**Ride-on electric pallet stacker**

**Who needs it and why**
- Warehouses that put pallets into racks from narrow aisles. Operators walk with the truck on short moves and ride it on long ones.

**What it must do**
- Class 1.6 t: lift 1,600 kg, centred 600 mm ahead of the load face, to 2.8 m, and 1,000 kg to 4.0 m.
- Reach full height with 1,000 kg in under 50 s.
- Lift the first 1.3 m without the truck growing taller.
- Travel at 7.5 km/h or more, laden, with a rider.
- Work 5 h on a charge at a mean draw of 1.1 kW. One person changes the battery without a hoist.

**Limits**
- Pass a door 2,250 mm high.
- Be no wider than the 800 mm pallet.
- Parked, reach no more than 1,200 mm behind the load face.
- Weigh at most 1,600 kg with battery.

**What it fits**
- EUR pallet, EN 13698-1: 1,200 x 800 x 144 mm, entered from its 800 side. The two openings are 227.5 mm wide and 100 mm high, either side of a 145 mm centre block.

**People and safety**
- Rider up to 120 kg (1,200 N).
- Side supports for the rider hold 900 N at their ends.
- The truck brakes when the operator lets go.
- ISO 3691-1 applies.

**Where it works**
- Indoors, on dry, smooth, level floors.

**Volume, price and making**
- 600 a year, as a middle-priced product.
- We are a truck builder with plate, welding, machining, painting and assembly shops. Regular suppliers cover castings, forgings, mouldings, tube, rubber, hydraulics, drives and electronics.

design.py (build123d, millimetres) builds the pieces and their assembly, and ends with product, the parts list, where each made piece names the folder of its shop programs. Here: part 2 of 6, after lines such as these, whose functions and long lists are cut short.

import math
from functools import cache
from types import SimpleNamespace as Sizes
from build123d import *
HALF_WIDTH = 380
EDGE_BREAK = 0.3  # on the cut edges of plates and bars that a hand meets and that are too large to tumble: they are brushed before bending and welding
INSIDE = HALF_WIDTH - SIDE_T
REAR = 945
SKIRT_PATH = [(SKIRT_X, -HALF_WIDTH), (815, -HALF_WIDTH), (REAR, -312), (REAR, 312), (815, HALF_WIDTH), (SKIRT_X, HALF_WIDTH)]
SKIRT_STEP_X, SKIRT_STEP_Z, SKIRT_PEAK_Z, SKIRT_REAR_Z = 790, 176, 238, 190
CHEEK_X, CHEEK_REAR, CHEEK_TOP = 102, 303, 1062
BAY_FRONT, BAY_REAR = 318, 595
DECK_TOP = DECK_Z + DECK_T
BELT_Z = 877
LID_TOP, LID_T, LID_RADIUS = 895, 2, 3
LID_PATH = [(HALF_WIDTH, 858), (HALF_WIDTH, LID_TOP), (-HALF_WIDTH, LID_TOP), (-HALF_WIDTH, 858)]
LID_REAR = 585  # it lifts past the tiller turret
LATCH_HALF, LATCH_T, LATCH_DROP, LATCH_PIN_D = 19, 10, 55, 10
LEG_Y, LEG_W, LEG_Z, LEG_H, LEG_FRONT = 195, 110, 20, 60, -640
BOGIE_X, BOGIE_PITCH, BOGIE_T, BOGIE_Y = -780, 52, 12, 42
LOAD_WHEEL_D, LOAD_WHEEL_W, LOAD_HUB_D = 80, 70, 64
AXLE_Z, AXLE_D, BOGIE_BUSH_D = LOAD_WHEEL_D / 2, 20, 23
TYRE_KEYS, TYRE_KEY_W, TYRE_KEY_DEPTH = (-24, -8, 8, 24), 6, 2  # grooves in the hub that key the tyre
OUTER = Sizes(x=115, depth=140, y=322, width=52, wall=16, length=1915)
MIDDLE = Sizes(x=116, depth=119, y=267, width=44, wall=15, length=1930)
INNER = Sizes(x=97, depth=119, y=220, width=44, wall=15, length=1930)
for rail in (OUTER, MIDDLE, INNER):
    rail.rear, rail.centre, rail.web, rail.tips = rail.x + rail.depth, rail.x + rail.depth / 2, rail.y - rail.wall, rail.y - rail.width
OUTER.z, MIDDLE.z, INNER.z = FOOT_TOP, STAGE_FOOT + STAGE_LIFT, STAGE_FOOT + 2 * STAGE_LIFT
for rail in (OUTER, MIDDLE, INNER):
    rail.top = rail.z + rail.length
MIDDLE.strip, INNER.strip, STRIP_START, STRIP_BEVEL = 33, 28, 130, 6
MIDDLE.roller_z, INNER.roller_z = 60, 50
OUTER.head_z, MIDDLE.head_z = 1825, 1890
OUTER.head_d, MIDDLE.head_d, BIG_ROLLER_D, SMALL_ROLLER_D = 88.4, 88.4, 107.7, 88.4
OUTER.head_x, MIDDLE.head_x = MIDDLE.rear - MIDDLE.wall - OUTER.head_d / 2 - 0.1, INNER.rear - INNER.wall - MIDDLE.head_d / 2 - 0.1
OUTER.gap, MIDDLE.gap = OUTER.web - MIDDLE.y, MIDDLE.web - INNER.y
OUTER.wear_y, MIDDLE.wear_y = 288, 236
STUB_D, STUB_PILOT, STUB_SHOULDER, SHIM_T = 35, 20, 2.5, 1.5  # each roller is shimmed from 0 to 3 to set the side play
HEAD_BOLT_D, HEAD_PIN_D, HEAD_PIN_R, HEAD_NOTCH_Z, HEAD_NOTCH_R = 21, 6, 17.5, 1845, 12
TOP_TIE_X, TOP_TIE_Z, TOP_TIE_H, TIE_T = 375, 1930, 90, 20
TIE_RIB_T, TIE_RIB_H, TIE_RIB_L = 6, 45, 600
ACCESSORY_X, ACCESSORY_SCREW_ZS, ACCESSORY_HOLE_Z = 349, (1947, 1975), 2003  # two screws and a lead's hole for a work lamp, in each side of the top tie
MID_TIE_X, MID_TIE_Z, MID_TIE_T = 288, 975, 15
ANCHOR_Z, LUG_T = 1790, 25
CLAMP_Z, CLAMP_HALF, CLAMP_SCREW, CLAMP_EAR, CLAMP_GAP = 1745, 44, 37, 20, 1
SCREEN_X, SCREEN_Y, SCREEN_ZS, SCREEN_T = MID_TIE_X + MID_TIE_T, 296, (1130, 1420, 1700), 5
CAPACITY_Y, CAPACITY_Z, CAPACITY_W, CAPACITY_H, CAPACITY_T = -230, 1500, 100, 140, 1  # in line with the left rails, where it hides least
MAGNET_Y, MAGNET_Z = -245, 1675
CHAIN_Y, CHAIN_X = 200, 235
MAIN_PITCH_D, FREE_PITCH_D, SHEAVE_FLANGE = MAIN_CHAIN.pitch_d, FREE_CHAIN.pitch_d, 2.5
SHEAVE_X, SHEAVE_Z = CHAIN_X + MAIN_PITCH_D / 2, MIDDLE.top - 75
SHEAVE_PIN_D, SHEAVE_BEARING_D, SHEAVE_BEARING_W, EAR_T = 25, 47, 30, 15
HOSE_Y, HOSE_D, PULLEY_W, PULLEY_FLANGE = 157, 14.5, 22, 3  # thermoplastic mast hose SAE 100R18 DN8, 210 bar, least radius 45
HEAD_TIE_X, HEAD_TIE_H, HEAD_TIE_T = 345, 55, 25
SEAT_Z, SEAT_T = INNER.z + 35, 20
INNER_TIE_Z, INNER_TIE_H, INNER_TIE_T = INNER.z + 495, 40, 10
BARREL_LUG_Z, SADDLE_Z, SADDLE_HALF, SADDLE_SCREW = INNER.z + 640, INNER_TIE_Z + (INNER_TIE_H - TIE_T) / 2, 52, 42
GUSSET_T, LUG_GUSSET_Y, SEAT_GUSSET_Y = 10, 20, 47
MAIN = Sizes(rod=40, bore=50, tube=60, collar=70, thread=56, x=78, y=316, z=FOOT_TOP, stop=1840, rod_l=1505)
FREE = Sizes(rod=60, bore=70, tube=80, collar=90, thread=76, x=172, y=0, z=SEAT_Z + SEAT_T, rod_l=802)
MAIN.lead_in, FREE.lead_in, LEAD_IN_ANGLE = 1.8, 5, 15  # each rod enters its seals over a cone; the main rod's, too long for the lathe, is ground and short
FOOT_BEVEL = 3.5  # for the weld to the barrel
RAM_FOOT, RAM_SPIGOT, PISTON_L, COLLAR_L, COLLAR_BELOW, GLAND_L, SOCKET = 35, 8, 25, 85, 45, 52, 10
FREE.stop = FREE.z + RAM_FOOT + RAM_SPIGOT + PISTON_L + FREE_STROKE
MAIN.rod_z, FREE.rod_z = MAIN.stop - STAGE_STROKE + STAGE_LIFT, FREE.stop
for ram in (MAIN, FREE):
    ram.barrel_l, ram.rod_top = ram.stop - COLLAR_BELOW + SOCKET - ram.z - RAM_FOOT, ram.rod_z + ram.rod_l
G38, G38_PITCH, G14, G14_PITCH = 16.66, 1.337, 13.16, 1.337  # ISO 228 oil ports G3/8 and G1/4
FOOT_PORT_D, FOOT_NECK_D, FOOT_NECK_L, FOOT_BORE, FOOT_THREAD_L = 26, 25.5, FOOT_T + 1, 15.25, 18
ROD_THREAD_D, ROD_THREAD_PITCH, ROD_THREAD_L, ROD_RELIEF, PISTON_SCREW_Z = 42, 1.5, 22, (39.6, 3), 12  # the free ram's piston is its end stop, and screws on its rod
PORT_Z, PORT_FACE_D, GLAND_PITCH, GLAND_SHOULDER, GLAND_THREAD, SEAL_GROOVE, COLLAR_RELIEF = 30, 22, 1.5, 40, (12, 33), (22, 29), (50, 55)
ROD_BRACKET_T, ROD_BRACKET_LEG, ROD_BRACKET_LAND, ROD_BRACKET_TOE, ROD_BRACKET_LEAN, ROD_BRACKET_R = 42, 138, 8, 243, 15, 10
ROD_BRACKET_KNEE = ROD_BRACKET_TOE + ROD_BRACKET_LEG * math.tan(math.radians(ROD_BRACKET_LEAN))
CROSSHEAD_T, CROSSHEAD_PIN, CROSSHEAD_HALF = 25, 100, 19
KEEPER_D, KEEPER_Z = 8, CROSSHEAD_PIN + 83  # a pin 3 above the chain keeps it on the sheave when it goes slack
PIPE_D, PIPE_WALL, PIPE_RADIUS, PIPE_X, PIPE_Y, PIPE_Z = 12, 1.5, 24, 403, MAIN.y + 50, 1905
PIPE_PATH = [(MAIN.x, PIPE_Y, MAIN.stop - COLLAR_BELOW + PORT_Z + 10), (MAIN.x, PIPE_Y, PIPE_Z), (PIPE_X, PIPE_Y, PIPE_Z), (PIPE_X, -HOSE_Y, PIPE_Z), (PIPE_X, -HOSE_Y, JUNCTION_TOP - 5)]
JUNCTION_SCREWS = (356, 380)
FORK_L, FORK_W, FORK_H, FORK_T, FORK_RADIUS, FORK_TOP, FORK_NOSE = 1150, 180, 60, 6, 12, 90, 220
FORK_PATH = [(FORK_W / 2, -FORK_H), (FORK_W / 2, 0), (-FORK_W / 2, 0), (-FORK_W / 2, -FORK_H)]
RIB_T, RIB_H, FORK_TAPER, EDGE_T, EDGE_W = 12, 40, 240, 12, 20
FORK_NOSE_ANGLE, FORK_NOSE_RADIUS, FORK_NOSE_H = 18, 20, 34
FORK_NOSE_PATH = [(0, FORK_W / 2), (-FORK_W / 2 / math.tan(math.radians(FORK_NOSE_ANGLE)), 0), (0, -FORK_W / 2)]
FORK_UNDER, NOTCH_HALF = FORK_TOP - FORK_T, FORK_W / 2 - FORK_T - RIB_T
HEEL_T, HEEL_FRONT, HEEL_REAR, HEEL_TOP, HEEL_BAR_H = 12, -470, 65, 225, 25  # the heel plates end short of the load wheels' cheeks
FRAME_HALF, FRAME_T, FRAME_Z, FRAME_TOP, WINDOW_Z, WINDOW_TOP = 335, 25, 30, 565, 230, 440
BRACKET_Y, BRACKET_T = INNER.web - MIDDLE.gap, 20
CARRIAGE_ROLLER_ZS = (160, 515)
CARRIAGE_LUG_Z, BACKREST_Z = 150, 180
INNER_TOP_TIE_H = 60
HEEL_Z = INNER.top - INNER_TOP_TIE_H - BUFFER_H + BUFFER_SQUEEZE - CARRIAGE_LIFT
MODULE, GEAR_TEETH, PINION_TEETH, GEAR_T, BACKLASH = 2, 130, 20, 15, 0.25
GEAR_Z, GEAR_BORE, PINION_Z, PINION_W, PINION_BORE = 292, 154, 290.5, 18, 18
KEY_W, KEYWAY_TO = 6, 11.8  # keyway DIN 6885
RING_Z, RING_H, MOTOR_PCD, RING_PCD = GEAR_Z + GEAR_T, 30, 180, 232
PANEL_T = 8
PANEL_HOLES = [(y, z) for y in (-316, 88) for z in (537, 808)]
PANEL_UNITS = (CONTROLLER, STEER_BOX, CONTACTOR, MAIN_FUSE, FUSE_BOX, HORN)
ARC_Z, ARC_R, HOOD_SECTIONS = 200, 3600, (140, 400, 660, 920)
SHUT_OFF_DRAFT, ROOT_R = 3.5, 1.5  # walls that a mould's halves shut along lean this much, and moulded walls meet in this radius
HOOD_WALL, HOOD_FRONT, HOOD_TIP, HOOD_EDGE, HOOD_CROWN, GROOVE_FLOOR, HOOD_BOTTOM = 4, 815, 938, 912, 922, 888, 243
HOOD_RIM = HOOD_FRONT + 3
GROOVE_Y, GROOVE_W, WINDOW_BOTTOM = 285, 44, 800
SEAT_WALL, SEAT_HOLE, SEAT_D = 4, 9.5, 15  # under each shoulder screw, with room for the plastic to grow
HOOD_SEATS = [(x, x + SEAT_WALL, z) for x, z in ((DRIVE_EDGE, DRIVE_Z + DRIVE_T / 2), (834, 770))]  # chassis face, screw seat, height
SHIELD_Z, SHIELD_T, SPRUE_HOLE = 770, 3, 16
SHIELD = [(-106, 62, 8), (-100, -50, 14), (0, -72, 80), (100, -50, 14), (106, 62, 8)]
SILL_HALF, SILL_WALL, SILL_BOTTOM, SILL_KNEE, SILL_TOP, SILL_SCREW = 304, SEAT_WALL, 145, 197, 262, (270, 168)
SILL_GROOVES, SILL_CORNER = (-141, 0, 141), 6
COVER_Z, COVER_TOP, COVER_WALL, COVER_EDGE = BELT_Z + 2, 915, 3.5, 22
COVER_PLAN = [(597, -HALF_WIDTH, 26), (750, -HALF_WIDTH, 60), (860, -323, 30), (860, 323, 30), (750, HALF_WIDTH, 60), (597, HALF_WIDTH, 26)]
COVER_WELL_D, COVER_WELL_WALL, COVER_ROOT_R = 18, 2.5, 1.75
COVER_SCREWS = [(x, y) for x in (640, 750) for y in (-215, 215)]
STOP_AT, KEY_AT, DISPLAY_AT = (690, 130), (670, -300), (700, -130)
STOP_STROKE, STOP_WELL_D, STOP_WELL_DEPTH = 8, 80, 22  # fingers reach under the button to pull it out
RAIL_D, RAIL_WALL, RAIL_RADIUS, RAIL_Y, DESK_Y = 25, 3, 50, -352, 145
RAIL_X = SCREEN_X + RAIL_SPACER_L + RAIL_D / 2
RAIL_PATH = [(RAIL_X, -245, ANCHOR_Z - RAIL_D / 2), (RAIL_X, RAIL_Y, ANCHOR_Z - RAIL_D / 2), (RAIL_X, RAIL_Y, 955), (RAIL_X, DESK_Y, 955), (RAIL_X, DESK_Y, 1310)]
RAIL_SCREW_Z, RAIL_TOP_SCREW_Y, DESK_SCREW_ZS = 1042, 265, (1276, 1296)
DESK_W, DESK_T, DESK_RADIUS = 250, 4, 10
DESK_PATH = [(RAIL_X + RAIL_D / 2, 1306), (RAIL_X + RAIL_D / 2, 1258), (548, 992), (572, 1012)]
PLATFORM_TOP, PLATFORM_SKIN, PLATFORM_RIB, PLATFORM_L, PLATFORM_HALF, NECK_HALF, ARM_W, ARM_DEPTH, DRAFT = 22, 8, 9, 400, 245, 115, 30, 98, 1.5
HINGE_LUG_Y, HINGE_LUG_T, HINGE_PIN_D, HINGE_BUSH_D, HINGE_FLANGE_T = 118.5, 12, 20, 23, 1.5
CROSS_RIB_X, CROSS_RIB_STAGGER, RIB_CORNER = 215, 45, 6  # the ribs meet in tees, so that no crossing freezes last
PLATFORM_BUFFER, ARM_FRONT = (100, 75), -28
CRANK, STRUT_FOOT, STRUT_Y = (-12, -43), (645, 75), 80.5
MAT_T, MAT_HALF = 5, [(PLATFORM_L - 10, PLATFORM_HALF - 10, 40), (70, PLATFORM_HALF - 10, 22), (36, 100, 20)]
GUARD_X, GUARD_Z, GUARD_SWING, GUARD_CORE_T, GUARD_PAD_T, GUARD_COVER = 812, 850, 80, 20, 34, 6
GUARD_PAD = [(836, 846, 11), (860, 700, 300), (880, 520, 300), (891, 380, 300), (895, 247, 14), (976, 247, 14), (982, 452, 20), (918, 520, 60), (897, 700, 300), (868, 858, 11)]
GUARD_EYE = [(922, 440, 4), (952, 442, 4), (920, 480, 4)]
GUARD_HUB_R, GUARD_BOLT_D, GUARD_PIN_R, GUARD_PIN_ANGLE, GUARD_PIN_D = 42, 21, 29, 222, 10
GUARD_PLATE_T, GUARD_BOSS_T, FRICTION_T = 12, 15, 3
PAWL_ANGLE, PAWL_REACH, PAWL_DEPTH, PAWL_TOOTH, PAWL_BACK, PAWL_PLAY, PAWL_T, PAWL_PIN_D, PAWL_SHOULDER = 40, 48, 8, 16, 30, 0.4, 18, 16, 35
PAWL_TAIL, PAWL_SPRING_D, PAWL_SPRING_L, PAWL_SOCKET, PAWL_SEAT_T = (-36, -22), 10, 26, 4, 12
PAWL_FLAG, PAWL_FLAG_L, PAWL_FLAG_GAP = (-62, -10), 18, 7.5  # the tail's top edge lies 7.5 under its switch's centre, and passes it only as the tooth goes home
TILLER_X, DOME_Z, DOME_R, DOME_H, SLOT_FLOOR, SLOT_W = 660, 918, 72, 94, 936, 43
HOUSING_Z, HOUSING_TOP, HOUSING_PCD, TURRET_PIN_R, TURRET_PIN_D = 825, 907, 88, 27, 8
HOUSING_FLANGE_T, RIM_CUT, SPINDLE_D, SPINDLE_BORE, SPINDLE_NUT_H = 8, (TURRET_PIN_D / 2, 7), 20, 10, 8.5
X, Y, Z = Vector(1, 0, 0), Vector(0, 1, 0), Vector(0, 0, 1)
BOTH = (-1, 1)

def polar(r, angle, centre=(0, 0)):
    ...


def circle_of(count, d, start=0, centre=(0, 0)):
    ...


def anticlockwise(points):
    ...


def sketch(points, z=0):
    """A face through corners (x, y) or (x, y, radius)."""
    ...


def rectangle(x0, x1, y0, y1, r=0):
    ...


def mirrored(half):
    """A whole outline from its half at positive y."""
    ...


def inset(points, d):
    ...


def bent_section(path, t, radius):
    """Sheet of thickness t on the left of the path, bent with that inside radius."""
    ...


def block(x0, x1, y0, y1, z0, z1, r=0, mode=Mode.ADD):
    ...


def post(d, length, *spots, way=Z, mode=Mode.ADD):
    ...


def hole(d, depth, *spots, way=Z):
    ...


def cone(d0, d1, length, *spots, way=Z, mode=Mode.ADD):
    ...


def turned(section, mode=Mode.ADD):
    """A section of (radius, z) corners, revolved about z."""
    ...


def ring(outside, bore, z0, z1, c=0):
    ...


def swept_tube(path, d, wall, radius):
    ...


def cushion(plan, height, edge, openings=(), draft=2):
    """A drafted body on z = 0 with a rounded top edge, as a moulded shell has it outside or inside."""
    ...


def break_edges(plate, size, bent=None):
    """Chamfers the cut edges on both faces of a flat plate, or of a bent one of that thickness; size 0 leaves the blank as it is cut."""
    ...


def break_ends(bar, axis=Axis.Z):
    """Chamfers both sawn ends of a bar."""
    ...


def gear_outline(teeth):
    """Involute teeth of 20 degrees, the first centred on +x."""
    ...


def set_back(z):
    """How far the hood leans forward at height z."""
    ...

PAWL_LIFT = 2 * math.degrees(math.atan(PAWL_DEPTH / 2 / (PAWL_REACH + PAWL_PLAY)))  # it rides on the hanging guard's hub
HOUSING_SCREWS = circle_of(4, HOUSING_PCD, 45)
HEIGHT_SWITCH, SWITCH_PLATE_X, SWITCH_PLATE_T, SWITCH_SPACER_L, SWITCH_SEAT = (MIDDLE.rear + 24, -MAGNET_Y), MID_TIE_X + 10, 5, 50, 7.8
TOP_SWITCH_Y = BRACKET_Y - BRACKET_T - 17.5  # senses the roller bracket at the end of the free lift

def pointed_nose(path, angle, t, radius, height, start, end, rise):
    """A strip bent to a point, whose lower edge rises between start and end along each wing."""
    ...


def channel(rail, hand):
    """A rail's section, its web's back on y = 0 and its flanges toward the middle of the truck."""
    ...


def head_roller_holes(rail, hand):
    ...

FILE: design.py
def make_middle_rail(hand):
    with BuildPart() as p:
        rail = MIDDLE
        extrude(channel(rail, hand), rail.length)
        break_ends(p)
        head_roller_holes(rail, hand)
        notch = rectangle(*sorted((-hand * rail.wall, -hand * 2 * rail.width)), HEAD_NOTCH_Z, rail.length + 20, HEAD_NOTCH_R)
        extrude(Plane.YZ * sketch(notch), rail.depth, dir=-X, mode=Mode.SUBTRACT)  # the front flange gives way to the head roller
        hole(STUB_PILOT, rail.wall, (OUTER.centre - rail.centre, 0, rail.roller_z), way=-hand * Y)
        hole(12, rail.wall, (rail.depth / 2, hand * (rail.wear_y - rail.y), rail.length - 22), way=-X)
        hole(6, 12, (rail.depth / 2, -hand * (MAGNET_Y + rail.y), MAGNET_Z), way=-X)
    return p.part


def make_inner_rail(hand):
    with BuildPart() as p:
        extrude(channel(INNER, hand), INNER.length)
        break_ends(p)
        hole(STUB_PILOT, INNER.wall, (MIDDLE.centre - INNER.centre, 0, INNER.roller_z), way=-hand * Y)
    return p.part


def track_section(rail):
    """Bevelled from both faces for a through weld, which is dressed flush; the rail is straightened after it."""
    w, b = rail.wall / 2, STRIP_BEVEL
    return [(b - w, 0), (w - b, 0), (w, b), (w, rail.strip), (-w, rail.strip), (-w, b)]


def make_track_strip(rail):  # a rolled J section is here a channel with a welded strip
    with BuildPart() as p:
        extrude(sketch(track_section(rail)), rail.length - STRIP_START)
    return p.part


def make_top_tie(edge=EDGE_BREAK):
    with BuildPart() as p:
        extrude(sketch(rectangle(-OUTER.y, OUTER.y, 0, TOP_TIE_H)), TIE_T)
        break_edges(p, edge)
    return p.part


def make_top_tie_rib():
    with BuildPart() as p:
        block(-TIE_RIB_T / 2, TIE_RIB_T / 2, -TIE_RIB_H / 2, TIE_RIB_H / 2, -TIE_RIB_L / 2, TIE_RIB_L / 2)
        break_ends(p)
    return p.part


def make_top_tie_side():
    with BuildPart() as p:
        top = TOP_TIE_Z + TOP_TIE_H
        extrude(sketch([(122, 1875, 8), (235, 1875, 40), (TOP_TIE_X + TIE_T, TOP_TIE_Z + 4, 5), (TOP_TIE_X + TIE_T, top, 5), (122, top, 8)]), MID_TIE_T)
        hole(48, MID_TIE_T, (OUTER.head_x, OUTER.z + OUTER.head_z))
        hole(10, MID_TIE_T, (ACCESSORY_X, ACCESSORY_HOLE_Z))
        hole(8, MID_TIE_T, *((ACCESSORY_X, z) for z in ACCESSORY_SCREW_ZS))
    return p.part


def make_mid_tie(edge=EDGE_BREAK):
    with BuildPart() as p:
        extrude(sketch(rectangle(-INSIDE, INSIDE, MID_TIE_Z, CHEEK_TOP - 5)), MID_TIE_T)
        break_edges(p, edge)
        hole(8, MID_TIE_T, (RAIL_Y, RAIL_SCREW_Z), (DESK_Y, RAIL_SCREW_Z))
    return p.part


def make_anchor_bracket():
    with BuildPart() as p:
        extrude(sketch([(OUTER.rear, 276), (MID_TIE_X, 276, 8), (MID_TIE_X, 195, 20), (335, 138, 10), (TOP_TIE_X + TIE_T, 138, 8), (TOP_TIE_X + TIE_T, 235, 20), (330, OUTER.y, 20), (OUTER.rear, OUTER.y)]), LUG_T)
        hole(17, LUG_T, (CHAIN_X + MAIN_PITCH_D, CHAIN_Y))
        hole(8, LUG_T, (RAIL_X, RAIL_TOP_SCREW_Y))
        hole(6, LUG_T, *((x, HOSE_Y) for x in JUNCTION_SCREWS))
        hole(4, LUG_T, *((SWITCH_PLATE_X, HEIGHT_SWITCH[1] + s * 10) for s in BOTH))
    return p.part


def make_switch_plate():  # holds the height switch close to the magnet's path
    with BuildPart() as p:
        extrude(sketch(rectangle(HEIGHT_SWITCH[0] - 8, SWITCH_PLATE_X + 8, -17, 17, 4)), SWITCH_PLATE_T)
        hole(4, SWITCH_PLATE_T, *((HEIGHT_SWITCH[0], s * 10) for s in BOTH))
        hole(4.5, SWITCH_PLATE_T, *((SWITCH_PLATE_X, s * 10) for s in BOTH))
    return p.part


def make_anchor_hanger():
    with BuildPart() as p:
        extrude(sketch(rectangle(-15, 15, ANCHOR_Z + LUG_T, TOP_TIE_Z)), TIE_T)
    return p.part


def make_ram_clamp():
    with BuildPart() as p:
        face, low, high = MAIN.x + CLAMP_GAP, MAIN.y - CLAMP_HALF, MAIN.y + CLAMP_HALF
        extrude(sketch([(OUTER.x, low), (OUTER.x, OUTER.y), (OUTER.x + 30, OUTER.y), (OUTER.x + 30, 338, 6), (104, high, 20), (face, high), (face, low)]), MID_TIE_T)
        hole(MAIN.tube, MID_TIE_T, (MAIN.x, MAIN.y))
        hole(6, 16, *((face, MAIN.y + s * CLAMP_SCREW, MID_TIE_T / 2) for s in BOTH), way=X)
    return p.part


def make_clamp_cap():
    with BuildPart() as p:
        block(-CLAMP_EAR, 0, -CLAMP_HALF, CLAMP_HALF, 0, MID_TIE_T)
        post(MAIN.tube + 10, MID_TIE_T, (0, 0))
        block(-CLAMP_GAP, CLAMP_HALF, -CLAMP_HALF, CLAMP_HALF, 0, MID_TIE_T, mode=Mode.SUBTRACT)
        hole(MAIN.tube, MID_TIE_T, (0, 0))
        hole(6.6, CLAMP_EAR, *((-CLAMP_EAR, s * CLAMP_SCREW, MID_TIE_T / 2) for s in BOTH), way=X)
    return p.part


def make_middle_foot_tie(edge=EDGE_BREAK):
    with BuildPart() as p:
        extrude(sketch(mirrored([(284, 250, 10), (262, MIDDLE.y - 2, 10), (MIDDLE.rear, MIDDLE.y - 2), (MIDDLE.rear, 228), (257, 224, 8)])), TIE_T)
        break_edges(p, edge)
    return p.part


def make_head_tie(edge=EDGE_BREAK):
    with BuildPart() as p:
        extrude(sketch(rectangle(TIE_T - MIDDLE.y, MIDDLE.y - TIE_T, 0, HEAD_TIE_H)), HEAD_TIE_T)
        break_edges(p, edge)
    return p.part


def make_outer_ear():
    with BuildPart() as p:
        top, rear = MIDDLE.top, HEAD_TIE_X + HEAD_TIE_T
        extrude(sketch([(MIDDLE.rear, top - 130), (298, top - 130, 20), (rear, top - HEAD_TIE_H, 8), (rear, top, 5), (MIDDLE.rear, top)]), TIE_T)
        hole(SHEAVE_PIN_D, TIE_T, (SHEAVE_X, SHEAVE_Z))
    return p.part


def make_inner_ear():
    with BuildPart() as p:
        top = MIDDLE.top
        extrude(sketch([(258, top - 103, 20), (305, top - 103, 20), (HEAD_TIE_X, top - HEAD_TIE_H), (HEAD_TIE_X, top), (320, top, 20), (258, top - 55, 20)]), EAR_T)
        hole(SHEAVE_PIN_D, EAR_T, (SHEAVE_X, SHEAVE_Z))
    return p.part


def make_rod_bracket(hand):
    """An eye on the rod's head at z = 0, and a leg whose outer edge is bevelled for its weld."""
    with BuildPart() as p:
        inner, outer, low = MIDDLE.tips + ROD_BRACKET_LAND, MIDDLE.y - ROD_BRACKET_LAND, -ROD_BRACKET_LEG
        plan = [(MIDDLE.x, inner, 0), (MIDDLE.x, outer, 0), (MIDDLE.x - 16, outer + 16, 10), (104, 342, 24), (52, 342, 24), (52, 295, 30), (80, 258, 20), (92, inner, 6)]
        extrude(sketch([(x, hand * y, r) for x, y, r in plan], low), ROD_BRACKET_LEG + ROD_BRACKET_T, dir=Z)
        under = [(ROD_BRACKET_TOE, low, 0), (HALF_WIDTH, low, 0), (HALF_WIDTH, 0, 0), (ROD_BRACKET_KNEE, 0, ROD_BRACKET_R)]
        extrude(Plane.YZ * sketch([(hand * y, z, r) for y, z, r in under]), MIDDLE.rear, dir=X, mode=Mode.SUBTRACT)
        hole(13.5, ROD_BRACKET_T, (MAIN.x, hand * MAIN.y))
    return p.part


def make_inner_foot_tie(edge=EDGE_BREAK):
    with BuildPart() as p:
        extrude(sketch(rectangle(2 - INNER.y, INNER.y - 2, 0, 115)), TIE_T)
        break_edges(p, edge)
    return p.part


def make_inner_mid_tie(edge=EDGE_BREAK):
    with BuildPart() as p:
        extrude(sketch(rectangle(2 - INNER.y, INNER.y - 2, 0, INNER_TIE_H)), INNER_TIE_T)
        break_edges(p, edge)
        hole(9, INNER_TIE_T, *((s * SADDLE_SCREW, INNER_TIE_H / 2) for s in BOTH))
    return p.part


def make_inner_top_tie(edge=EDGE_BREAK):
    with BuildPart() as p:
        extrude(sketch(rectangle(-INNER.tips, INNER.tips, 0, INNER_TOP_TIE_H)), TIE_T)
        break_edges(p, edge)
        hole(8, 16, *((s * (BRACKET_Y - BRACKET_T / 2 - 2), 0, TIE_T / 2) for s in BOTH), way=Y)
        hole(4, TIE_T, *((TOP_SWITCH_Y + s * 10, 12) for s in BOTH))
    return p.part


def make_ram_seat():
    with BuildPart() as p:
        extrude(sketch(mirrored([(INNER.rear, 65), (130, 65, 12)])), SEAT_T)
        hole(FOOT_PORT_D, SEAT_T, (FREE.x, 0))
    return p.part


def make_seat_gusset():
    with BuildPart() as p:
        extrude(sketch([(INNER.rear, 0), (INNER.rear, 55), (INNER.rear - 12, 55), (145, 10), (145, 0)]), GUSSET_T)
    return p.part


def make_inner_chain_lug():
    with BuildPart() as p:
        extrude(sketch([(INNER.rear, -20), (CHAIN_X + 19, -20, 14), (CHAIN_X + 19, 20, 14), (INNER.rear, 20)]), LUG_T)
        hole(17, LUG_T, (CHAIN_X, 0))
    return p.part


def make_roller_stub():
    with BuildPart() as p:
        r, pilot = (STUB_D + 0.05) / 2, STUB_PILOT / 2 - 0.05
        turned([(0, -12), (pilot - 1, -12), (pilot, -11), (pilot, 0), (22, 0), (22, STUB_SHOULDER), (r, STUB_SHOULDER), (r, 19), (r - 1, 20), (0, 20)])
    return p.part


def make_head_roller_shim():
    with BuildPart() as p:
        post(48, SHIM_T, (0, 0))
        hole(HEAD_BOLT_D + 0.5, SHIM_T, (0, 0))
        hole(HEAD_PIN_D + 0.6, SHIM_T, (HEAD_PIN_R, 0))
    return p.part


# ---------------------------------------------------------------- carriage
def make_carriage_frame(edge=EDGE_BREAK):
    with BuildPart() as p:
        notch = lambda y: [(y - NOTCH_HALF, FRAME_Z), (y - NOTCH_HALF, FORK_UNDER), (y + NOTCH_HALF, FORK_UNDER), (y + NOTCH_HALF, FRAME_Z)]
        extrude(sketch([(-FRAME_HALF, FRAME_Z, 10), *notch(-LEG_Y), *notch(LEG_Y), (FRAME_HALF, FRAME_Z, 10), (FRAME_HALF, FRAME_TOP, 10), (-FRAME_HALF, FRAME_TOP, 10)]), FRAME_T)
        for y0, y1 in ((-305, -180), (-105, 105), (180, 305)):
            extrude(sketch(rectangle(y0, y1, WINDOW_Z, WINDOW_TOP, 10)), FRAME_T, mode=Mode.SUBTRACT)
        break_edges(p, edge)
        for s in BOTH:  # a load backrest bolts on here
            hole(12, 22, (s * FRAME_HALF, BACKREST_Z, FRAME_T / 2), way=-s * X)
    return p.part


def make_frame_edge():
    with BuildPart() as p:
        block(0, EDGE_T, -EDGE_W / 2, EDGE_W / 2, 0, FRAME_TOP - FRAME_Z - 30)
    return p.part


def make_roller_bracket(edge=EDGE_BREAK):
    with BuildPart() as p:
        low, rear = CARRIAGE_ROLLER_ZS[0] - 38, INNER.centre + 33
        toe = [(FRAME_T, FORK_UNDER + HEEL_BAR_H), (HEEL_REAR, FORK_UNDER + HEEL_BAR_H), (HEEL_REAR, FORK_UNDER), (82, FORK_UNDER, 8), (104, low, 10)]  # round the heel bar
        extrude(sketch([*toe, (rear, low, 20), (rear, HEEL_Z - 70, 20), (INNER.rear - 2, HEEL_Z - 35, 10), (INNER.rear - 2, HEEL_Z), (rear, HEEL_Z), (rear, FRAME_TOP - 15, 20), (FRAME_T, FRAME_TOP - 15)]), BRACKET_T)
        break_edges(p, edge)
        hole(STUB_PILOT, BRACKET_T, *((INNER.centre, z) for z in CARRIAGE_ROLLER_ZS))
    return p.part


def make_carriage_lug():
    with BuildPart() as p:
        x = FREE.x - FREE_PITCH_D / 2
        extrude(sketch(mirrored([(x + 18, 24, 16), (FRAME_T, 75)])), LUG_T)
        hole(17, LUG_T, (x, 0))
    return p.part


def make_fork(edge=EDGE_BREAK):
    """z runs along the fork, from its nose to the heel at 0."""
    with BuildPart() as p:
        shoulder = FORK_NOSE - FORK_L
        extrude(bent_section(FORK_PATH, FORK_T, FORK_RADIUS), shoulder, dir=Z)
        taper = [(-FORK_H, shoulder + FORK_TAPER), (-FORK_H, shoulder), (-FORK_T - FORK_NOSE_H, shoulder)]
        extrude(Plane.YZ * sketch(taper), FORK_W, both=True, mode=Mode.SUBTRACT)
        break_edges(p, edge, bent=FORK_T)
    return p.part


def make_fork_nose():  # it widens to the fork's full width without a step, and steers a pallet on
    with BuildPart() as p:
        pointed_nose(FORK_NOSE_PATH, FORK_NOSE_ANGLE, FORK_T, FORK_NOSE_RADIUS, FORK_NOSE_H, 20, 180, 14)
    return p.part


def make_nose_plate():
    with BuildPart() as p:
        right, tip, left = FORK_NOSE_PATH
        root = FORK_T * math.sin(math.radians(FORK_NOSE_ANGLE))
        extrude(sketch([(root, right[1]), right, (*tip, FORK_NOSE_RADIUS + FORK_T), left, (root, left[1])]), FORK_T)
    return p.part


def make_heel_plate(edge=EDGE_BREAK):  # runs unbroken from inside the fork, through the frame and up its back
    with BuildPart() as p:
        blade = [(FRAME_T, FORK_UNDER), (HEEL_FRONT, FORK_UNDER), (HEEL_FRONT, FORK_UNDER - 14), (HEEL_FRONT / 2, FRAME_Z)]
        extrude(sketch([*blade, (HEEL_REAR, FRAME_Z, 20), (HEEL_REAR, 130, 60), (FRAME_T + 12, HEEL_TOP), (FRAME_T, HEEL_TOP)]), HEEL_T)
        break_edges(p, edge)
    return p.part


def make_heel_bar():  # takes the pull of the fork's top across its whole width
    with BuildPart() as p:
        half = NOTCH_HALF - HEEL_T
        block((FRAME_T - HEEL_REAR) / 2, (HEEL_REAR - FRAME_T) / 2, -half, half, -HEEL_BAR_H / 2, HEEL_BAR_H / 2)
    return p.part


def make_fork_rib(edge=EDGE_BREAK):
    with BuildPart() as p:
        end = FORK_NOSE - FORK_L
        extrude(sketch([(0, 0), (0, RIB_H), (end + 40, RIB_H), (end + 40, 17), (end + FORK_TAPER, 0)]), RIB_T)
        break_edges(p, edge)
    return p.part


# ---------------------------------------------------------------- rams, sheaves and anchors
def make_barrel(ram):
    with BuildPart() as p:
        turned(ring(ram.tube, ram.bore, 0, ram.barrel_l))
    return p.part


def make_ram_foot(ram):
    with BuildPart() as p:
        r, s, n, b, top, end = ram.tube / 2, ram.bore / 2 - 0.15, FOOT_NECK_D / 2, FOOT_BORE / 2, RAM_FOOT + RAM_SPIGOT, -FOOT_NECK_L
        neck = [(b, end + FOOT_THREAD_L), (G38 / 2, end + FOOT_THREAD_L), (G38 / 2, end), (n - 0.5, end), (n, end + 0.5), (n, 0)]
        dish = [(ram.rod / 2, top), (ram.rod / 2, top - 2), (b, top - 2)]  # lets the oil under a seated piston
        turned([*neck, (r - FOOT_BEVEL, 0), (r, FOOT_BEVEL), (r, RAM_FOOT - FOOT_BEVEL), (r - FOOT_BEVEL, RAM_FOOT), (s, RAM_FOOT), (s, top - 1), (s - 1, top), *dish])
    return p.part


def collar_section(ram):
    r, t, b, s = ram.collar / 2, ram.thread / 2, ram.bore / 2 + 0.5, ram.tube / 2 + 0.15
    low, high = COLLAR_RELIEF
    return [(s, 0), (r - 1, 0), (r, 1), (r, COLLAR_L - 1), (r - 1, COLLAR_L), (t + 2, COLLAR_L), (t + 1.5, COLLAR_L - 1), (t + 1.5, COLLAR_L - 4), (t, COLLAR_L - 4),
            (t, high), (t + 0.5, high), (t + 0.5, low), (b, low), (b, SOCKET), (s, SOCKET)]


def make_collar(ram):
    with BuildPart() as p:
        turned(collar_section(ram))
        hole(PORT_FACE_D, 3, (0, ram.collar / 2 + 1, PORT_Z), way=-Y)  # the air leaves here, just under the gland
        hole(G14, ram.collar / 2, (0, 0, PORT_Z), way=Y)
    return p.part


def gland_section(ram):
    r, t, n, b, g = ram.collar / 2, ram.thread / 2, ram.bore / 2 + 0.4, ram.rod / 2 + 0.05, ram.rod / 2 + 4
    (start, end), (low, high) = GLAND_THREAD, SEAL_GROOVE
    return [(b, 1), (b + 0.5, 0), (n - 1, 0), (n, 1), (n, start), (t - 1, start), (t, start + 1), (t, end), (t - 1, end), (t - 1, GLAND_SHOULDER), (r, GLAND_SHOULDER), (r, GLAND_L - 1), (r - 1, GLAND_L),
            (g, GLAND_L), (g, GLAND_L - 5), (b, GLAND_L - 5), (b, high), (g, high), (g, low), (b, low)]


def make_gland(ram):
    with BuildPart() as p:
        turned(gland_section(ram))
        hole(5, 6, *((*spot, GLAND_L) for spot in circle_of(2, ram.collar - 10)), way=-Z)
    return p.part


def rod_section(ram):
    r, t, n, relief = ram.rod / 2, ROD_THREAD_D / 2, ROD_RELIEF[0] / 2, -ROD_RELIEF[1]
    foot = [(0, -ROD_THREAD_L), (t - 1, -ROD_THREAD_L), (t, 1 - ROD_THREAD_L), (t, relief), (n, relief), (n, 0)] if ram is FREE else [(0, 0)]
    return [*foot, (r, 0), (r, ram.rod_l - ram.lead_in), (r - ram.lead_in * math.tan(math.radians(LEAD_IN_ANGLE)), ram.rod_l), (0, ram.rod_l)]


def make_rod(ram):
    with BuildPart() as p:
        turned(rod_section(ram))
        if ram is MAIN:
            hole(12, 28, (0, 0, 0))
        hole(12, 28, (0, 0, ram.rod_l), way=-Z)
    return p.part


def piston_section(ram):
    r = ram.bore / 2 - 0.25
    inside = [(ROD_THREAD_D / 2, PISTON_L), (ROD_THREAD_D / 2, 0)] if ram is FREE else [(6.25, PISTON_L), (6.25, 13), (10, 13), (10, 0)]
    return [(r - 0.5, 0), (r, 0.5), (r, PISTON_L - 0.5), (r - 0.5, PISTON_L), *inside]


def make_piston(ram):
    with BuildPart() as p:
        turned(piston_section(ram))
        hole(3, PISTON_L, *circle_of(4, ram.bore - 5.6, 45))
        if ram is FREE:
            hole(6, ram.bore / 2, (0, 0, PISTON_SCREW_Z), way=X)
    return p.part


def make_barrel_lug():
    with BuildPart() as p:
        x = FREE_PITCH_D / 2
        extrude(sketch(mirrored([(x + 18, 34, 12), (40, SADDLE_HALF, 30), (8, SADDLE_HALF, 4)])), LUG_T)
        hole(FREE.tube, LUG_T, (0, 0))
        hole(17, LUG_T, (x, 0))
    return p.part


def make_lug_gusset():  # a pair ties the chain's lug to the saddle, so that the pull does not bend the barrel's wall
    with BuildPart() as p:
        wall, foot, rear, height = math.sqrt((FREE.tube / 2) ** 2 - LUG_GUSSET_Y**2), INNER.rear - FREE.x - 1, FREE_PITCH_D / 2 + 11, BARREL_LUG_Z - SADDLE_Z - TIE_T
        extrude(sketch([(wall, 0), (foot, 0), (foot, 14, 30), (rear, height - 8, 10), (rear, height), (wall, height)]), GUSSET_T)
    return p.part


def make_barrel_saddle():
    with BuildPart() as p:
        rear = INNER.rear - FREE.x
        extrude(sketch(rectangle(16, rear, -SADDLE_HALF, SADDLE_HALF)), TIE_T)
        hole(FREE.tube, TIE_T, (0, 0))
        hole(8, 18, *((rear, s * SADDLE_SCREW, TIE_T / 2) for s in BOTH), way=-X)
    return p.part


def make_crosshead_base():
    with BuildPart() as p:
        extrude(sketch(rectangle(-36, 36, -CROSSHEAD_HALF, CROSSHEAD_HALF)), CROSSHEAD_T)
        hole(13.5, CROSSHEAD_T, (0, 0))
        hole(20, 13, (0, 0, CROSSHEAD_T), way=-Z)
    return p.part


def make_crosshead_cheek():
    with BuildPart() as p:
        extrude(sketch([(-40, 0, 4), (40, 0, 4), (30, CROSSHEAD_PIN + 10, 60), (12, KEEPER_Z + 12, 10), (-12, KEEPER_Z + 12, 10), (-30, CROSSHEAD_PIN + 10, 60)]), EAR_T)
        hole(KEEPER_D, EAR_T, (0, KEEPER_Z))
        hole(SHEAVE_PIN_D, EAR_T, (0, CROSSHEAD_PIN))
    return p.part


def make_sheave(chain):
    with BuildPart() as p:
        b, r, w = SHEAVE_BEARING_D / 2, (chain.pitch_d - chain.h) / 2 - 0.5, chain.w / 2 + SHEAVE_FLANGE
        turned([(b + 0.5, -w), (r + 8, -w), (r + 8, SHEAVE_FLANGE - w), (r, SHEAVE_FLANGE - w), (r, w - SHEAVE_FLANGE), (r + 8, w - SHEAVE_FLANGE), (r + 8, w), (b + 0.5, w), (b, w - 0.5), (b, 0.5 - w)])
    return p.part


def make_hose_pulley():
    with BuildPart() as p:
        b, r, w = SHEAVE_PIN_D / 2 + 0.1, (MAIN_PITCH_D - HOSE_D) / 2 - 0.5, PULLEY_W / 2
        turned([(b, -w), (r + 13, -w), (r + 13, PULLEY_FLANGE - w), (r, PULLEY_FLANGE - w), (r, w - PULLEY_FLANGE), (r + 13, w - PULLEY_FLANGE), (r + 13, w), (b, w)])
    return p.part


def make_sheave_pin(length):
    with BuildPart() as p:
        r = SHEAVE_PIN_D / 2 - 0.01
        turned([(0, 4), (15, 4), (16, 3), (16, 0), (r, 0), (r, 1 - length), (r - 1, -length), (5, -length), (5, 26 - length), (0, 26 - length)])
    return p.part


def make_spacer(outside, bore, length):
    with BuildPart() as p:
        turned(ring(outside, bore, 0, length, 0.4))
    return p.part

def make_oil_pipe():
    with BuildPart() as p:
        swept_tube(PIPE_PATH, PIPE_D, PIPE_WALL, PIPE_RADIUS)
    return p.part


# ---------------------------------------------------------------- wheels and steering
def make_bogie_plate():
    with BuildPart() as p:
        extrude(sketch(rectangle(-BOGIE_PITCH - 21, BOGIE_PITCH + 21, -21, 21, 14)), BOGIE_T)
        hole(AXLE_D, BOGIE_T, *((k * BOGIE_PITCH, 0) for k in (-1, 0, 1)))
        hole(5, 42, *((k * BOGIE_PITCH, 21, BOGIE_T / 2) for k in (-1, 0, 1)), way=-Y)
    return p.part


def make_axle(d, half):
    with BuildPart() as p:
        turned(ring(d, 0, -half, half, 1))
        hole(5, d, *((0, d / 2, s * (BOGIE_Y + BOGIE_T / 2)) for s in BOTH), way=-Y)
    return p.part


def tyre_keys():
    return [rectangle(LOAD_HUB_D / 2 - TYRE_KEY_DEPTH, LOAD_HUB_D / 2, z - TYRE_KEY_W / 2, z + TYRE_KEY_W / 2) for z in TYRE_KEYS]


def make_load_hub():
    with BuildPart() as p:
        r, w, seat = LOAD_HUB_D / 2, LOAD_WHEEL_W / 2, 46.98 / 2  # 47 N7 for bearings 6204
        turned([(24, -w), (r, -w), (r, w), (24, w), (seat, w - 0.5), (seat, w - 14), (20.5, w - 14), (20.5, 14 - w), (seat, 14 - w), (seat, 0.5 - w)])
        for key in tyre_keys():
            turned(key, Mode.SUBTRACT)
    return p.part


def tyre_section(d, hub_d, width):
    r, h, w = d / 2, hub_d / 2, width / 2
    return [(h, -w), (r - 0.6, 1 - w, 3), (r, 0), (r - 0.6, w - 1, 3), (h, w)]


def make_load_tyre():
    with BuildPart() as p:
        turned(tyre_section(LOAD_WHEEL_D, LOAD_HUB_D, LOAD_WHEEL_W))
        for key in tyre_keys():
            turned(key)
    return p.part


def make_steering_gear():
    with BuildPart() as p:
        extrude(gear_outline(GEAR_TEETH), GEAR_T, dir=Z)
        hole(GEAR_BORE, GEAR_T, (0, 0))
        hole(9, GEAR_T, *circle_of(6, MOTOR_PCD))
    return p.part


def make_steering_pinion():
    with BuildPart() as p:
        extrude(gear_outline(PINION_TEETH), PINION_W, dir=Z)
        hole(PINION_BORE, PINION_W, (0, 0))
        block(0, KEYWAY_TO, -KEY_W / 2, KEY_W / 2, 0, PINION_W, mode=Mode.SUBTRACT)
    return p.part


def make_electrical_panel():
    with BuildPart() as p:
        extrude(sketch(rectangle(-328, 100, 525, 820, 6)), PANEL_T)
        hole(6.6, PANEL_T, *PANEL_HOLES)
        hole(5, PANEL_T, *((unit.y + y, unit.z + z) for unit in PANEL_UNITS for y, z in unit.holes))
    return p.part


# ---------------------------------------------------------------- covers
def hood_plan(wall):
    """Drafted rim, corner, guard groove and crowned centre, as cut level at ARC_Z and closed far ahead."""
    inner, outer = GROOVE_Y - GROOVE_W / 2, GROOVE_Y + GROOVE_W / 2
    slope = (SKIRT_PATH[4][1] - SKIRT_PATH[3][1]) / (SKIRT_PATH[3][0] - SKIRT_PATH[4][0])
    corner = lambda x: HALF_WIDTH - (x - HOOD_FRONT) * slope
    half = [(HOOD_CROWN + 8, 0, 2900), (HOOD_EDGE, inner - 1.5, 8), (GROOVE_FLOOR, inner, 3), (GROOVE_FLOOR, outer, 3), (HOOD_TIP + 8, corner(HOOD_TIP + 8), 7)]
    if wall:
        return inset(anticlockwise(mirrored([*half, (700, corner(700))])), wall)
    rim = [(x, corner(HOOD_RIM) + (HOOD_RIM - x) * math.tan(math.radians(SHUT_OFF_DRAFT))) for x in (HOOD_RIM, 700)]
    return anticlockwise(mirrored([*half, *rim]))


def hood_trim():
    """The hood's outline as seen from the rear, drafted by a degree, and more at the windows' inner edges."""
    side, outer, sections = HALF_WIDTH - 1.5, GROOVE_Y + GROOVE_W / 2 + 8, []
    for x in (725, 1000):
        lean, flare = ((x - 850) * math.tan(math.radians(angle)) for angle in (1, SHUT_OFF_DRAFT - 1))
        inner = GROOVE_Y - GROOVE_W / 2 - 7 - flare
        half = [(HOOD_BOTTOM, 322), (SKIRT_STEP_Z + 4, side), (BELT_Z, side), (BELT_Z, outer), (WINDOW_BOTTOM, outer), (WINDOW_BOTTOM, inner), (BELT_Z, inner)]
        sections.append((Plane.YZ.offset(x) * sketch(inset([(y, z) for z, y in mirrored(half)], lean))).outer_wire())
    return Solid.make_loft(sections, True)


def shield_plane(depth):
    lean = math.degrees(math.asin((SHIELD_Z - ARC_Z) / ARC_R))
    return Plane((HOOD_CROWN - set_back(SHIELD_Z) - depth, 0, SHIELD_Z), x_dir=Y, z_dir=(math.cos(math.radians(lean)), 0, math.sin(math.radians(lean))))


@cache
def hood_body(wall):
    """The hood's outside (wall 0) or the room in it."""
    with BuildPart() as p:
        loft([Pos(-set_back(z), 0, z) * sketch(hood_plan(wall)) for z in HOOD_SECTIONS])
        extrude(shield_plane(SHIELD_T + wall) * sketch(inset(SHIELD, -0.5 - wall)), 20, dir=X, mode=Mode.SUBTRACT)
        for face, seat, z in HOOD_SEATS:
            cone(SEAT_D + 2 * wall, SEAT_D + 2 * wall + 2, 10, *(((face if wall else seat), s * GROOVE_Y, z) for s in BOTH), way=X, mode=Mode.SUBTRACT)
    return p.part


def make_hood():
    with BuildPart() as p:
        add(hood_body(0))
        add(hood_trim(), mode=Mode.INTERSECT)
        add(hood_body(HOOD_WALL), mode=Mode.SUBTRACT)
        hole(SEAT_HOLE, 8, *((face - 1, s * GROOVE_Y, z) for face, seat, z in HOOD_SEATS for s in BOTH), way=X)
        hole(SPRUE_HOLE, 20, shield_plane(SHIELD_T + 1).origin - 12 * X, way=X)  # where the sprue was
    return p.part


def make_shield_plate():
    with BuildPart() as p:
        extrude(sketch(SHIELD), SHIELD_T)
    return p.part


def sill_body(wall):
    lip = REAR + SILL_WALL
    with BuildPart() as p:
        side = [(860, 100), (lip, 100), (lip, SILL_KNEE, 10), (908, 320), (860, 320)]
        extrude(Plane.XZ * sketch(inset(side, wall) if wall else side), 400, both=True)
        plan = mirrored([(1000, SILL_HALF - 3), (850, SILL_HALF + 5)])
        extrude(sketch(inset(plan, wall) if wall else plan), 400, mode=Mode.INTERSECT)
        fillet([edge for edge in p.edges() if edge.center().X > 920 and abs(edge.center().Y) > SILL_SCREW[0]], SILL_CORNER - wall)
        for y in SILL_GROOVES if not wall else ():
            extrude(sketch([(lip - 1.5, y - 4), (lip + 1, y - 7), (lip + 1, y + 7), (lip - 1.5, y + 4)]), 400, mode=Mode.SUBTRACT)
    return p.part


def make_sill_cover():
    with BuildPart() as p:
        add(sill_body(0))
        half = [(SILL_BOTTOM, 330), (HOOD_BOTTOM - 3, 330), (HOOD_BOTTOM - 3, 262), (SILL_TOP, 250)]
        extrude(Plane.YZ * sketch([(y, z) for z, y in mirrored(half)]), 1200, dir=X, mode=Mode.INTERSECT)
        add(sill_body(SILL_WALL), mode=Mode.SUBTRACT)
        extrude(Plane.XZ * sketch([(800, 100), (REAR, 100), (REAR, SKIRT_REAR_Z + 2), (922, SKIRT_REAR_Z + 5), (922, 330), (800, 330)]), 400, both=True, mode=Mode.SUBTRACT)
        hole(SEAT_HOLE, 10, *((REAR - 1, s * SILL_SCREW[0], SILL_SCREW[1]) for s in BOTH), way=X)
    return p.part


def cover_body(wall):
    """The top cover's outside (wall 0) or its room, from below its rim; z = 0 is the rim."""
    flare = 30 * math.tan(math.radians(SHUT_OFF_DRAFT))
    return Pos(0, 0, -30) * cushion(inset(COVER_PLAN, wall - flare), COVER_TOP - COVER_Z + 30 - wall, COVER_EDGE - wall, draft=SHUT_OFF_DRAFT)


def rooted_cone(d0, d1, z0, z1, tip, root):
    """A boss or well from z0 to a wall's face at z1, rounded at its tip and flared into that face."""
    rim = d1 / 2 + root + 0.5
    with BuildPart() as p:
        turned([(0, z0), (d0 / 2, z0, tip), (d1 / 2, z1, root), (rim, z1), (rim, z1 + 1), (0, z1 + 1)])
    return p.part


def cover_wells():
    top, floor, r = COVER_TOP - COVER_Z, DECK_TOP - COVER_Z, COVER_ROOT_R
    screw_well = rooted_cone(COVER_WELL_D, COVER_WELL_D + 2.5, floor + SEAT_WALL, top, r, r)
    stop_well = rooted_cone(STOP_WELL_D - 6, STOP_WELL_D, top - STOP_WELL_DEPTH, top, r, r + COVER_WALL)
    return [*(Pos(spot) * screw_well for spot in COVER_SCREWS), Pos(STOP_AT) * stop_well]


def make_top_cover():
    with BuildPart() as p:
        top, floor, r, boss = COVER_TOP - COVER_Z, DECK_TOP - COVER_Z, COVER_ROOT_R, COVER_WELL_D + 2 * COVER_WELL_WALL
        add(cover_body(0))
        block(500, 900, -400, 400, -40, 0, mode=Mode.SUBTRACT)
        add(cover_body(COVER_WALL), mode=Mode.SUBTRACT)
        with Locations(*COVER_SCREWS):
            add(rooted_cone(boss, boss + 2.5, floor, top - COVER_WALL, r, r))
        with Locations(STOP_AT):
            add(rooted_cone(STOP_WELL_D, STOP_WELL_D + 6, top - STOP_WELL_DEPTH - COVER_WALL, top - COVER_WALL, r + COVER_WALL, r))
        add(cover_wells(), mode=Mode.SUBTRACT)
        hole(SEAT_HOLE, SEAT_WALL, *((*spot, floor) for spot in COVER_SCREWS))
        for s in BOTH:
            notch = rectangle(772, 900, s * GROOVE_Y - GROOVE_W / 2, s * GROOVE_Y + GROOVE_W / 2, 8)
            loft([sketch(inset(notch, -1.2), -1), sketch(notch, top + 1)], ruled=True, mode=Mode.SUBTRACT)
        for d, spot in ((80, (TILLER_X, 0)), (52, DISPLAY_AT), (19, KEY_AT)):
            hole(d, 10, (*spot, top), way=-Z)
        hole(44, 10, (*STOP_AT, top - STOP_WELL_DEPTH), way=-Z)
    return p.part


def make_battery_lid(edge=EDGE_BREAK):
    """It lifts off for charging; z runs from the front edge to the rear."""
    with BuildPart() as p:
        extrude(bent_section(LID_PATH, LID_T, LID_RADIUS), LID_REAR - BAY_FRONT - 2)
        break_edges(p, edge, bent=LID_T)
    return p.part


def make_battery_latch():
    """It hangs over the battery's end, and a hand swings it up; the rear wall stops it both ways."""
    with BuildPart() as p:
        h = LATCH_HALF
        extrude(sketch([(-h, h), (-h, -LATCH_DROP, 10), (h, -LATCH_DROP, 4), (h, -20), (h - 1, -14), (h - 1, h - 1, h - 1), (-8, h - 1), (-12, h)]), LATCH_T)
        hole(LATCH_PIN_D + 0.6, LATCH_T, (0, 0))
    return p.part


def make_mast_screen():
    """It closes the mast from the battery lid upward."""
    with BuildPart() as p:
        half = [(LID_TOP, INSIDE, 6), (CHEEK_TOP, INSIDE, 6), (CHEEK_TOP + 40, 318, 12), (1750, 318, 12)]
        extrude(sketch([(y, z, r) for z, y, r in mirrored(half)]), SCREEN_T)
        hole(8, SCREEN_T, *((s * SCREEN_Y, z) for s in BOTH for z in SCREEN_ZS))
        hole(18, SCREEN_T, (RAIL_Y, RAIL_SCREW_Z), (DESK_Y, RAIL_SCREW_Z))
        hole(13, SCREEN_T, *((DESK_Y, z) for z in DESK_SCREW_ZS))
    return p.part


def make_capacity_plate():  # printed with the load chart
    with BuildPart() as p:
        extrude(sketch(rectangle(-CAPACITY_W / 2, CAPACITY_W / 2, -CAPACITY_H / 2, CAPACITY_H / 2, 5)), CAPACITY_T)
    return p.part


def make_accessory_rail():
    with BuildPart() as p:
        swept_tube(RAIL_PATH, RAIL_D, RAIL_WALL, RAIL_RADIUS)
        hole(9, RAIL_D + 2, *((RAIL_X - RAIL_D / 2 - 1, y, RAIL_SCREW_Z) for y in (RAIL_Y, DESK_Y)), way=X)
        hole(9, RAIL_D + 2, (RAIL_X, -RAIL_TOP_SCREW_Y, ANCHOR_Z + 1), way=-Z)
        hole(6.6, RAIL_D + 2, *((RAIL_X - RAIL_D / 2 - 1, DESK_Y, z) for z in DESK_SCREW_ZS), way=X)
    return p.part


def make_document_desk():
    with BuildPart() as p:
        extrude(bent_section(DESK_PATH, DESK_T, DESK_RADIUS), DESK_W / 2, both=True)
        hole(7, DESK_T, *((DESK_PATH[0][0], z, 0) for z in DESK_SCREW_ZS), way=X)
    return p.part


# ---------------------------------------------------------------- platform and guards
def platform_plan():
    return mirrored([(PLATFORM_L, PLATFORM_HALF, 50), (62, PLATFORM_HALF, 30), (30, NECK_HALF, 6), (ARM_FRONT, NECK_HALF, 6), (ARM_FRONT, NECK_HALF - ARM_W, 6), (24, NECK_HALF - ARM_W, 6)])


def platform_casting():
    """As cast: a ribbed plate with two hinge arms, drafted from its top face."""
    lean, slope = ARM_DEPTH * math.tan(math.radians(DRAFT)), math.tan(math.radians(2))
    with BuildPart() as p:
        loft([sketch(inset(platform_plan(), lean), PLATFORM_TOP - ARM_DEPTH), sketch(platform_plan(), PLATFORM_TOP)], ruled=True)
        extrude(Plane.XZ * sketch([(4, -ARM_DEPTH), (4, PLATFORM_TOP - ARM_DEPTH), (45, -32, 20), (130, -32, 200), (PLATFORM_L + 10, 0), (PLATFORM_L + 10, -ARM_DEPTH)]), 300, both=True, mode=Mode.SUBTRACT)
        ceiling, rib, rim, r = PLATFORM_TOP - PLATFORM_SKIN, PLATFORM_RIB / 2, 12, RIB_CORNER
        side, arm, mid, outer, inner = PLATFORM_HALF - rim, 108, 92, CROSS_RIB_X, CROSS_RIB_X + CROSS_RIB_STAGGER
        pockets = [rectangle(38, inner - rib, -mid, mid, r), rectangle(inner + rib, PLATFORM_L - rim, -mid, mid, r)]
        for s in BOTH:
            pockets.append([(43, s * arm, r), (outer - rib, s * arm, r), (outer - rib, s * side, r), (73, s * side, 20)])
            pockets.append([(outer + rib, s * arm, r), (PLATFORM_L - rim, s * arm, r), (PLATFORM_L - rim, s * side, 38), (outer + rib, s * side, r)])
        for pocket in pockets:
            add(Pos(0, 0, ceiling - 60) * cushion(inset(pocket, -60 * slope), 60, 4), mode=Mode.SUBTRACT)
    return p.part


def make_platform():
    with BuildPart() as p:
        add(platform_casting())
        for s in BOTH:
            hole(HINGE_PIN_D, ARM_W + 2, (0, s * (NECK_HALF + 1), 0), way=-s * Y)
        hole(6, ARM_W + 2, (CRANK[0], NECK_HALF + 1, CRANK[1]), way=-Y)
        hole(6, PLATFORM_TOP, *((0, s * (NECK_HALF - ARM_W / 2), 0) for s in BOTH))
    return p.part


def make_platform_mat():
    with BuildPart() as p:
        extrude(sketch(mirrored(MAT_HALF)), MAT_T)
    return p.part


def make_guard_arm():
    """A steel blade on a hub whose notch runs between the stop pin's two ends."""
    with BuildPart() as p:
        centre = (GUARD_X, GUARD_Z)
        blade = inset([(*q[:2], max(q[2], 8)) for q in GUARD_PAD[1:5]] + [(935, 247, 14), (925, 380, 100), (915, 425, 100), (914, 500, 100), GUARD_PAD[8], GUARD_PAD[9], GUARD_PAD[0]], GUARD_COVER)
        extrude(sketch(blade), GUARD_CORE_T / 2, both=True)
        extrude(sketch([polar(20, 20, centre), polar(34, -70, centre), (856, 796), (856, 846)]), GUARD_CORE_T / 2, both=True)
        post(2 * GUARD_HUB_R, GUARD_CORE_T, (*centre, -GUARD_CORE_T / 2))
        a, b, w = GUARD_PIN_ANGLE, GUARD_PIN_ANGLE - GUARD_SWING, GUARD_PIN_D / 2
        notch = sketch([polar(w, a + 90, centre), polar(w, a + 90, polar(60, a, centre)), polar(80, (a + b) / 2, centre), polar(w, b - 90, polar(60, b, centre)), polar(w, b - 90, centre)])
        extrude(notch - Face(Wire.make_circle(GUARD_PIN_R - w - 1, Plane((*centre, 0)))), GUARD_CORE_T, both=True, mode=Mode.SUBTRACT)
        gap = rectangle(0, PAWL_TOOTH + 2, GUARD_HUB_R - PAWL_DEPTH, GUARD_HUB_R + 4)
        extrude(Pos(centre) * Rot(0, 0, PAWL_ANGLE - GUARD_SWING) * sketch(gap), GUARD_CORE_T, both=True, mode=Mode.SUBTRACT)
        hole(GUARD_BOLT_D, GUARD_CORE_T, (*centre, -GUARD_CORE_T / 2))
    return p.part


def make_guard_pawl():
    with BuildPart() as p:
        face, end, tip, hub = PAWL_REACH + PAWL_PLAY, PAWL_REACH + PAWL_TOOTH, -PAWL_DEPTH / 2, PAWL_PIN_D
        thumb = [(end, 9, 4), (end + 9, 19, 2.5), (end + 4, 23, 2.5), (end - 4, 22, 4)]
        hook = [(10, -12), (28, 3, 20), (face, 9, 4), (face, tip), (end, tip), *thumb, (face + 2, PAWL_BACK, 12), (26, PAWL_BACK, 30), (-8, hub - 3)]
        extrude(Rot(0, 0, PAWL_ANGLE + PAWL_LIFT) * sketch(hook), PAWL_T)
        post(2 * hub, PAWL_T, (0, 0))
        (x, z), (flag_x, flag_z), half = PAWL_TAIL, PAWL_FLAG, PAWL_FLAG_L / 2
        extrude(sketch([(0, 1 - hub), (0, 10), (flag_x + half + 6, flag_z, 10), (flag_x - half, flag_z, 2), (flag_x - half, z, 2), (-20, z, 20)]), PAWL_T)
        hole(PAWL_PIN_D + 0.2, PAWL_T, (0, 0))
        hole(PAWL_SPRING_D + 1, PAWL_SOCKET, (x, z, PAWL_T / 2), way=Y)
    return p.part


def guard_pad_half():
    return cushion(GUARD_PAD, GUARD_PAD_T / 2, 8, [GUARD_EYE])


def make_guard_pad():
    with BuildPart() as p:
        add(guard_pad_half())
        mirror(about=Plane.XY)
        add(make_guard_arm(), mode=Mode.SUBTRACT)
    return p.part


def make_friction_washer():
    with BuildPart() as p:
        turned(ring(44, GUARD_BOLT_D + 0.5, 0, FRICTION_T))
    return p.part


# ---------------------------------------------------------------- tiller
def housing_section():
    z0, z1, seat = HOUSING_Z, HOUSING_TOP, 41.98 / 2  # 42 N7 for bearings 6004
    return [(21.5, z0), (31, z0), (32, z0 + 1), (32, DECK_TOP), (52, DECK_TOP), (52, DECK_TOP + HOUSING_FLANGE_T), (38, DECK_TOP + HOUSING_FLANGE_T), (38, z1), (22, z1), (22, z1 - 8), (seat, z1 - 8),
            (seat, z1 - 20), (18, z1 - 20), (18, z0 + 12), (seat, z0 + 12), (seat, z0 + 0.5)]


def make_tiller_housing():
    with BuildPart() as p:
        turned(housing_section())
        block(-60, RIM_CUT[0], -60, 60, HOUSING_TOP - RIM_CUT[1], HOUSING_TOP, mode=Mode.SUBTRACT)  # what is left of the rim stops the swing
        hole(6.6, HOUSING_FLANGE_T, *((*spot, DECK_TOP) for spot in HOUSING_SCREWS))
        hole(4, 12, *((0, s * 26.5, HOUSING_Z) for s in BOTH))
    return p.part
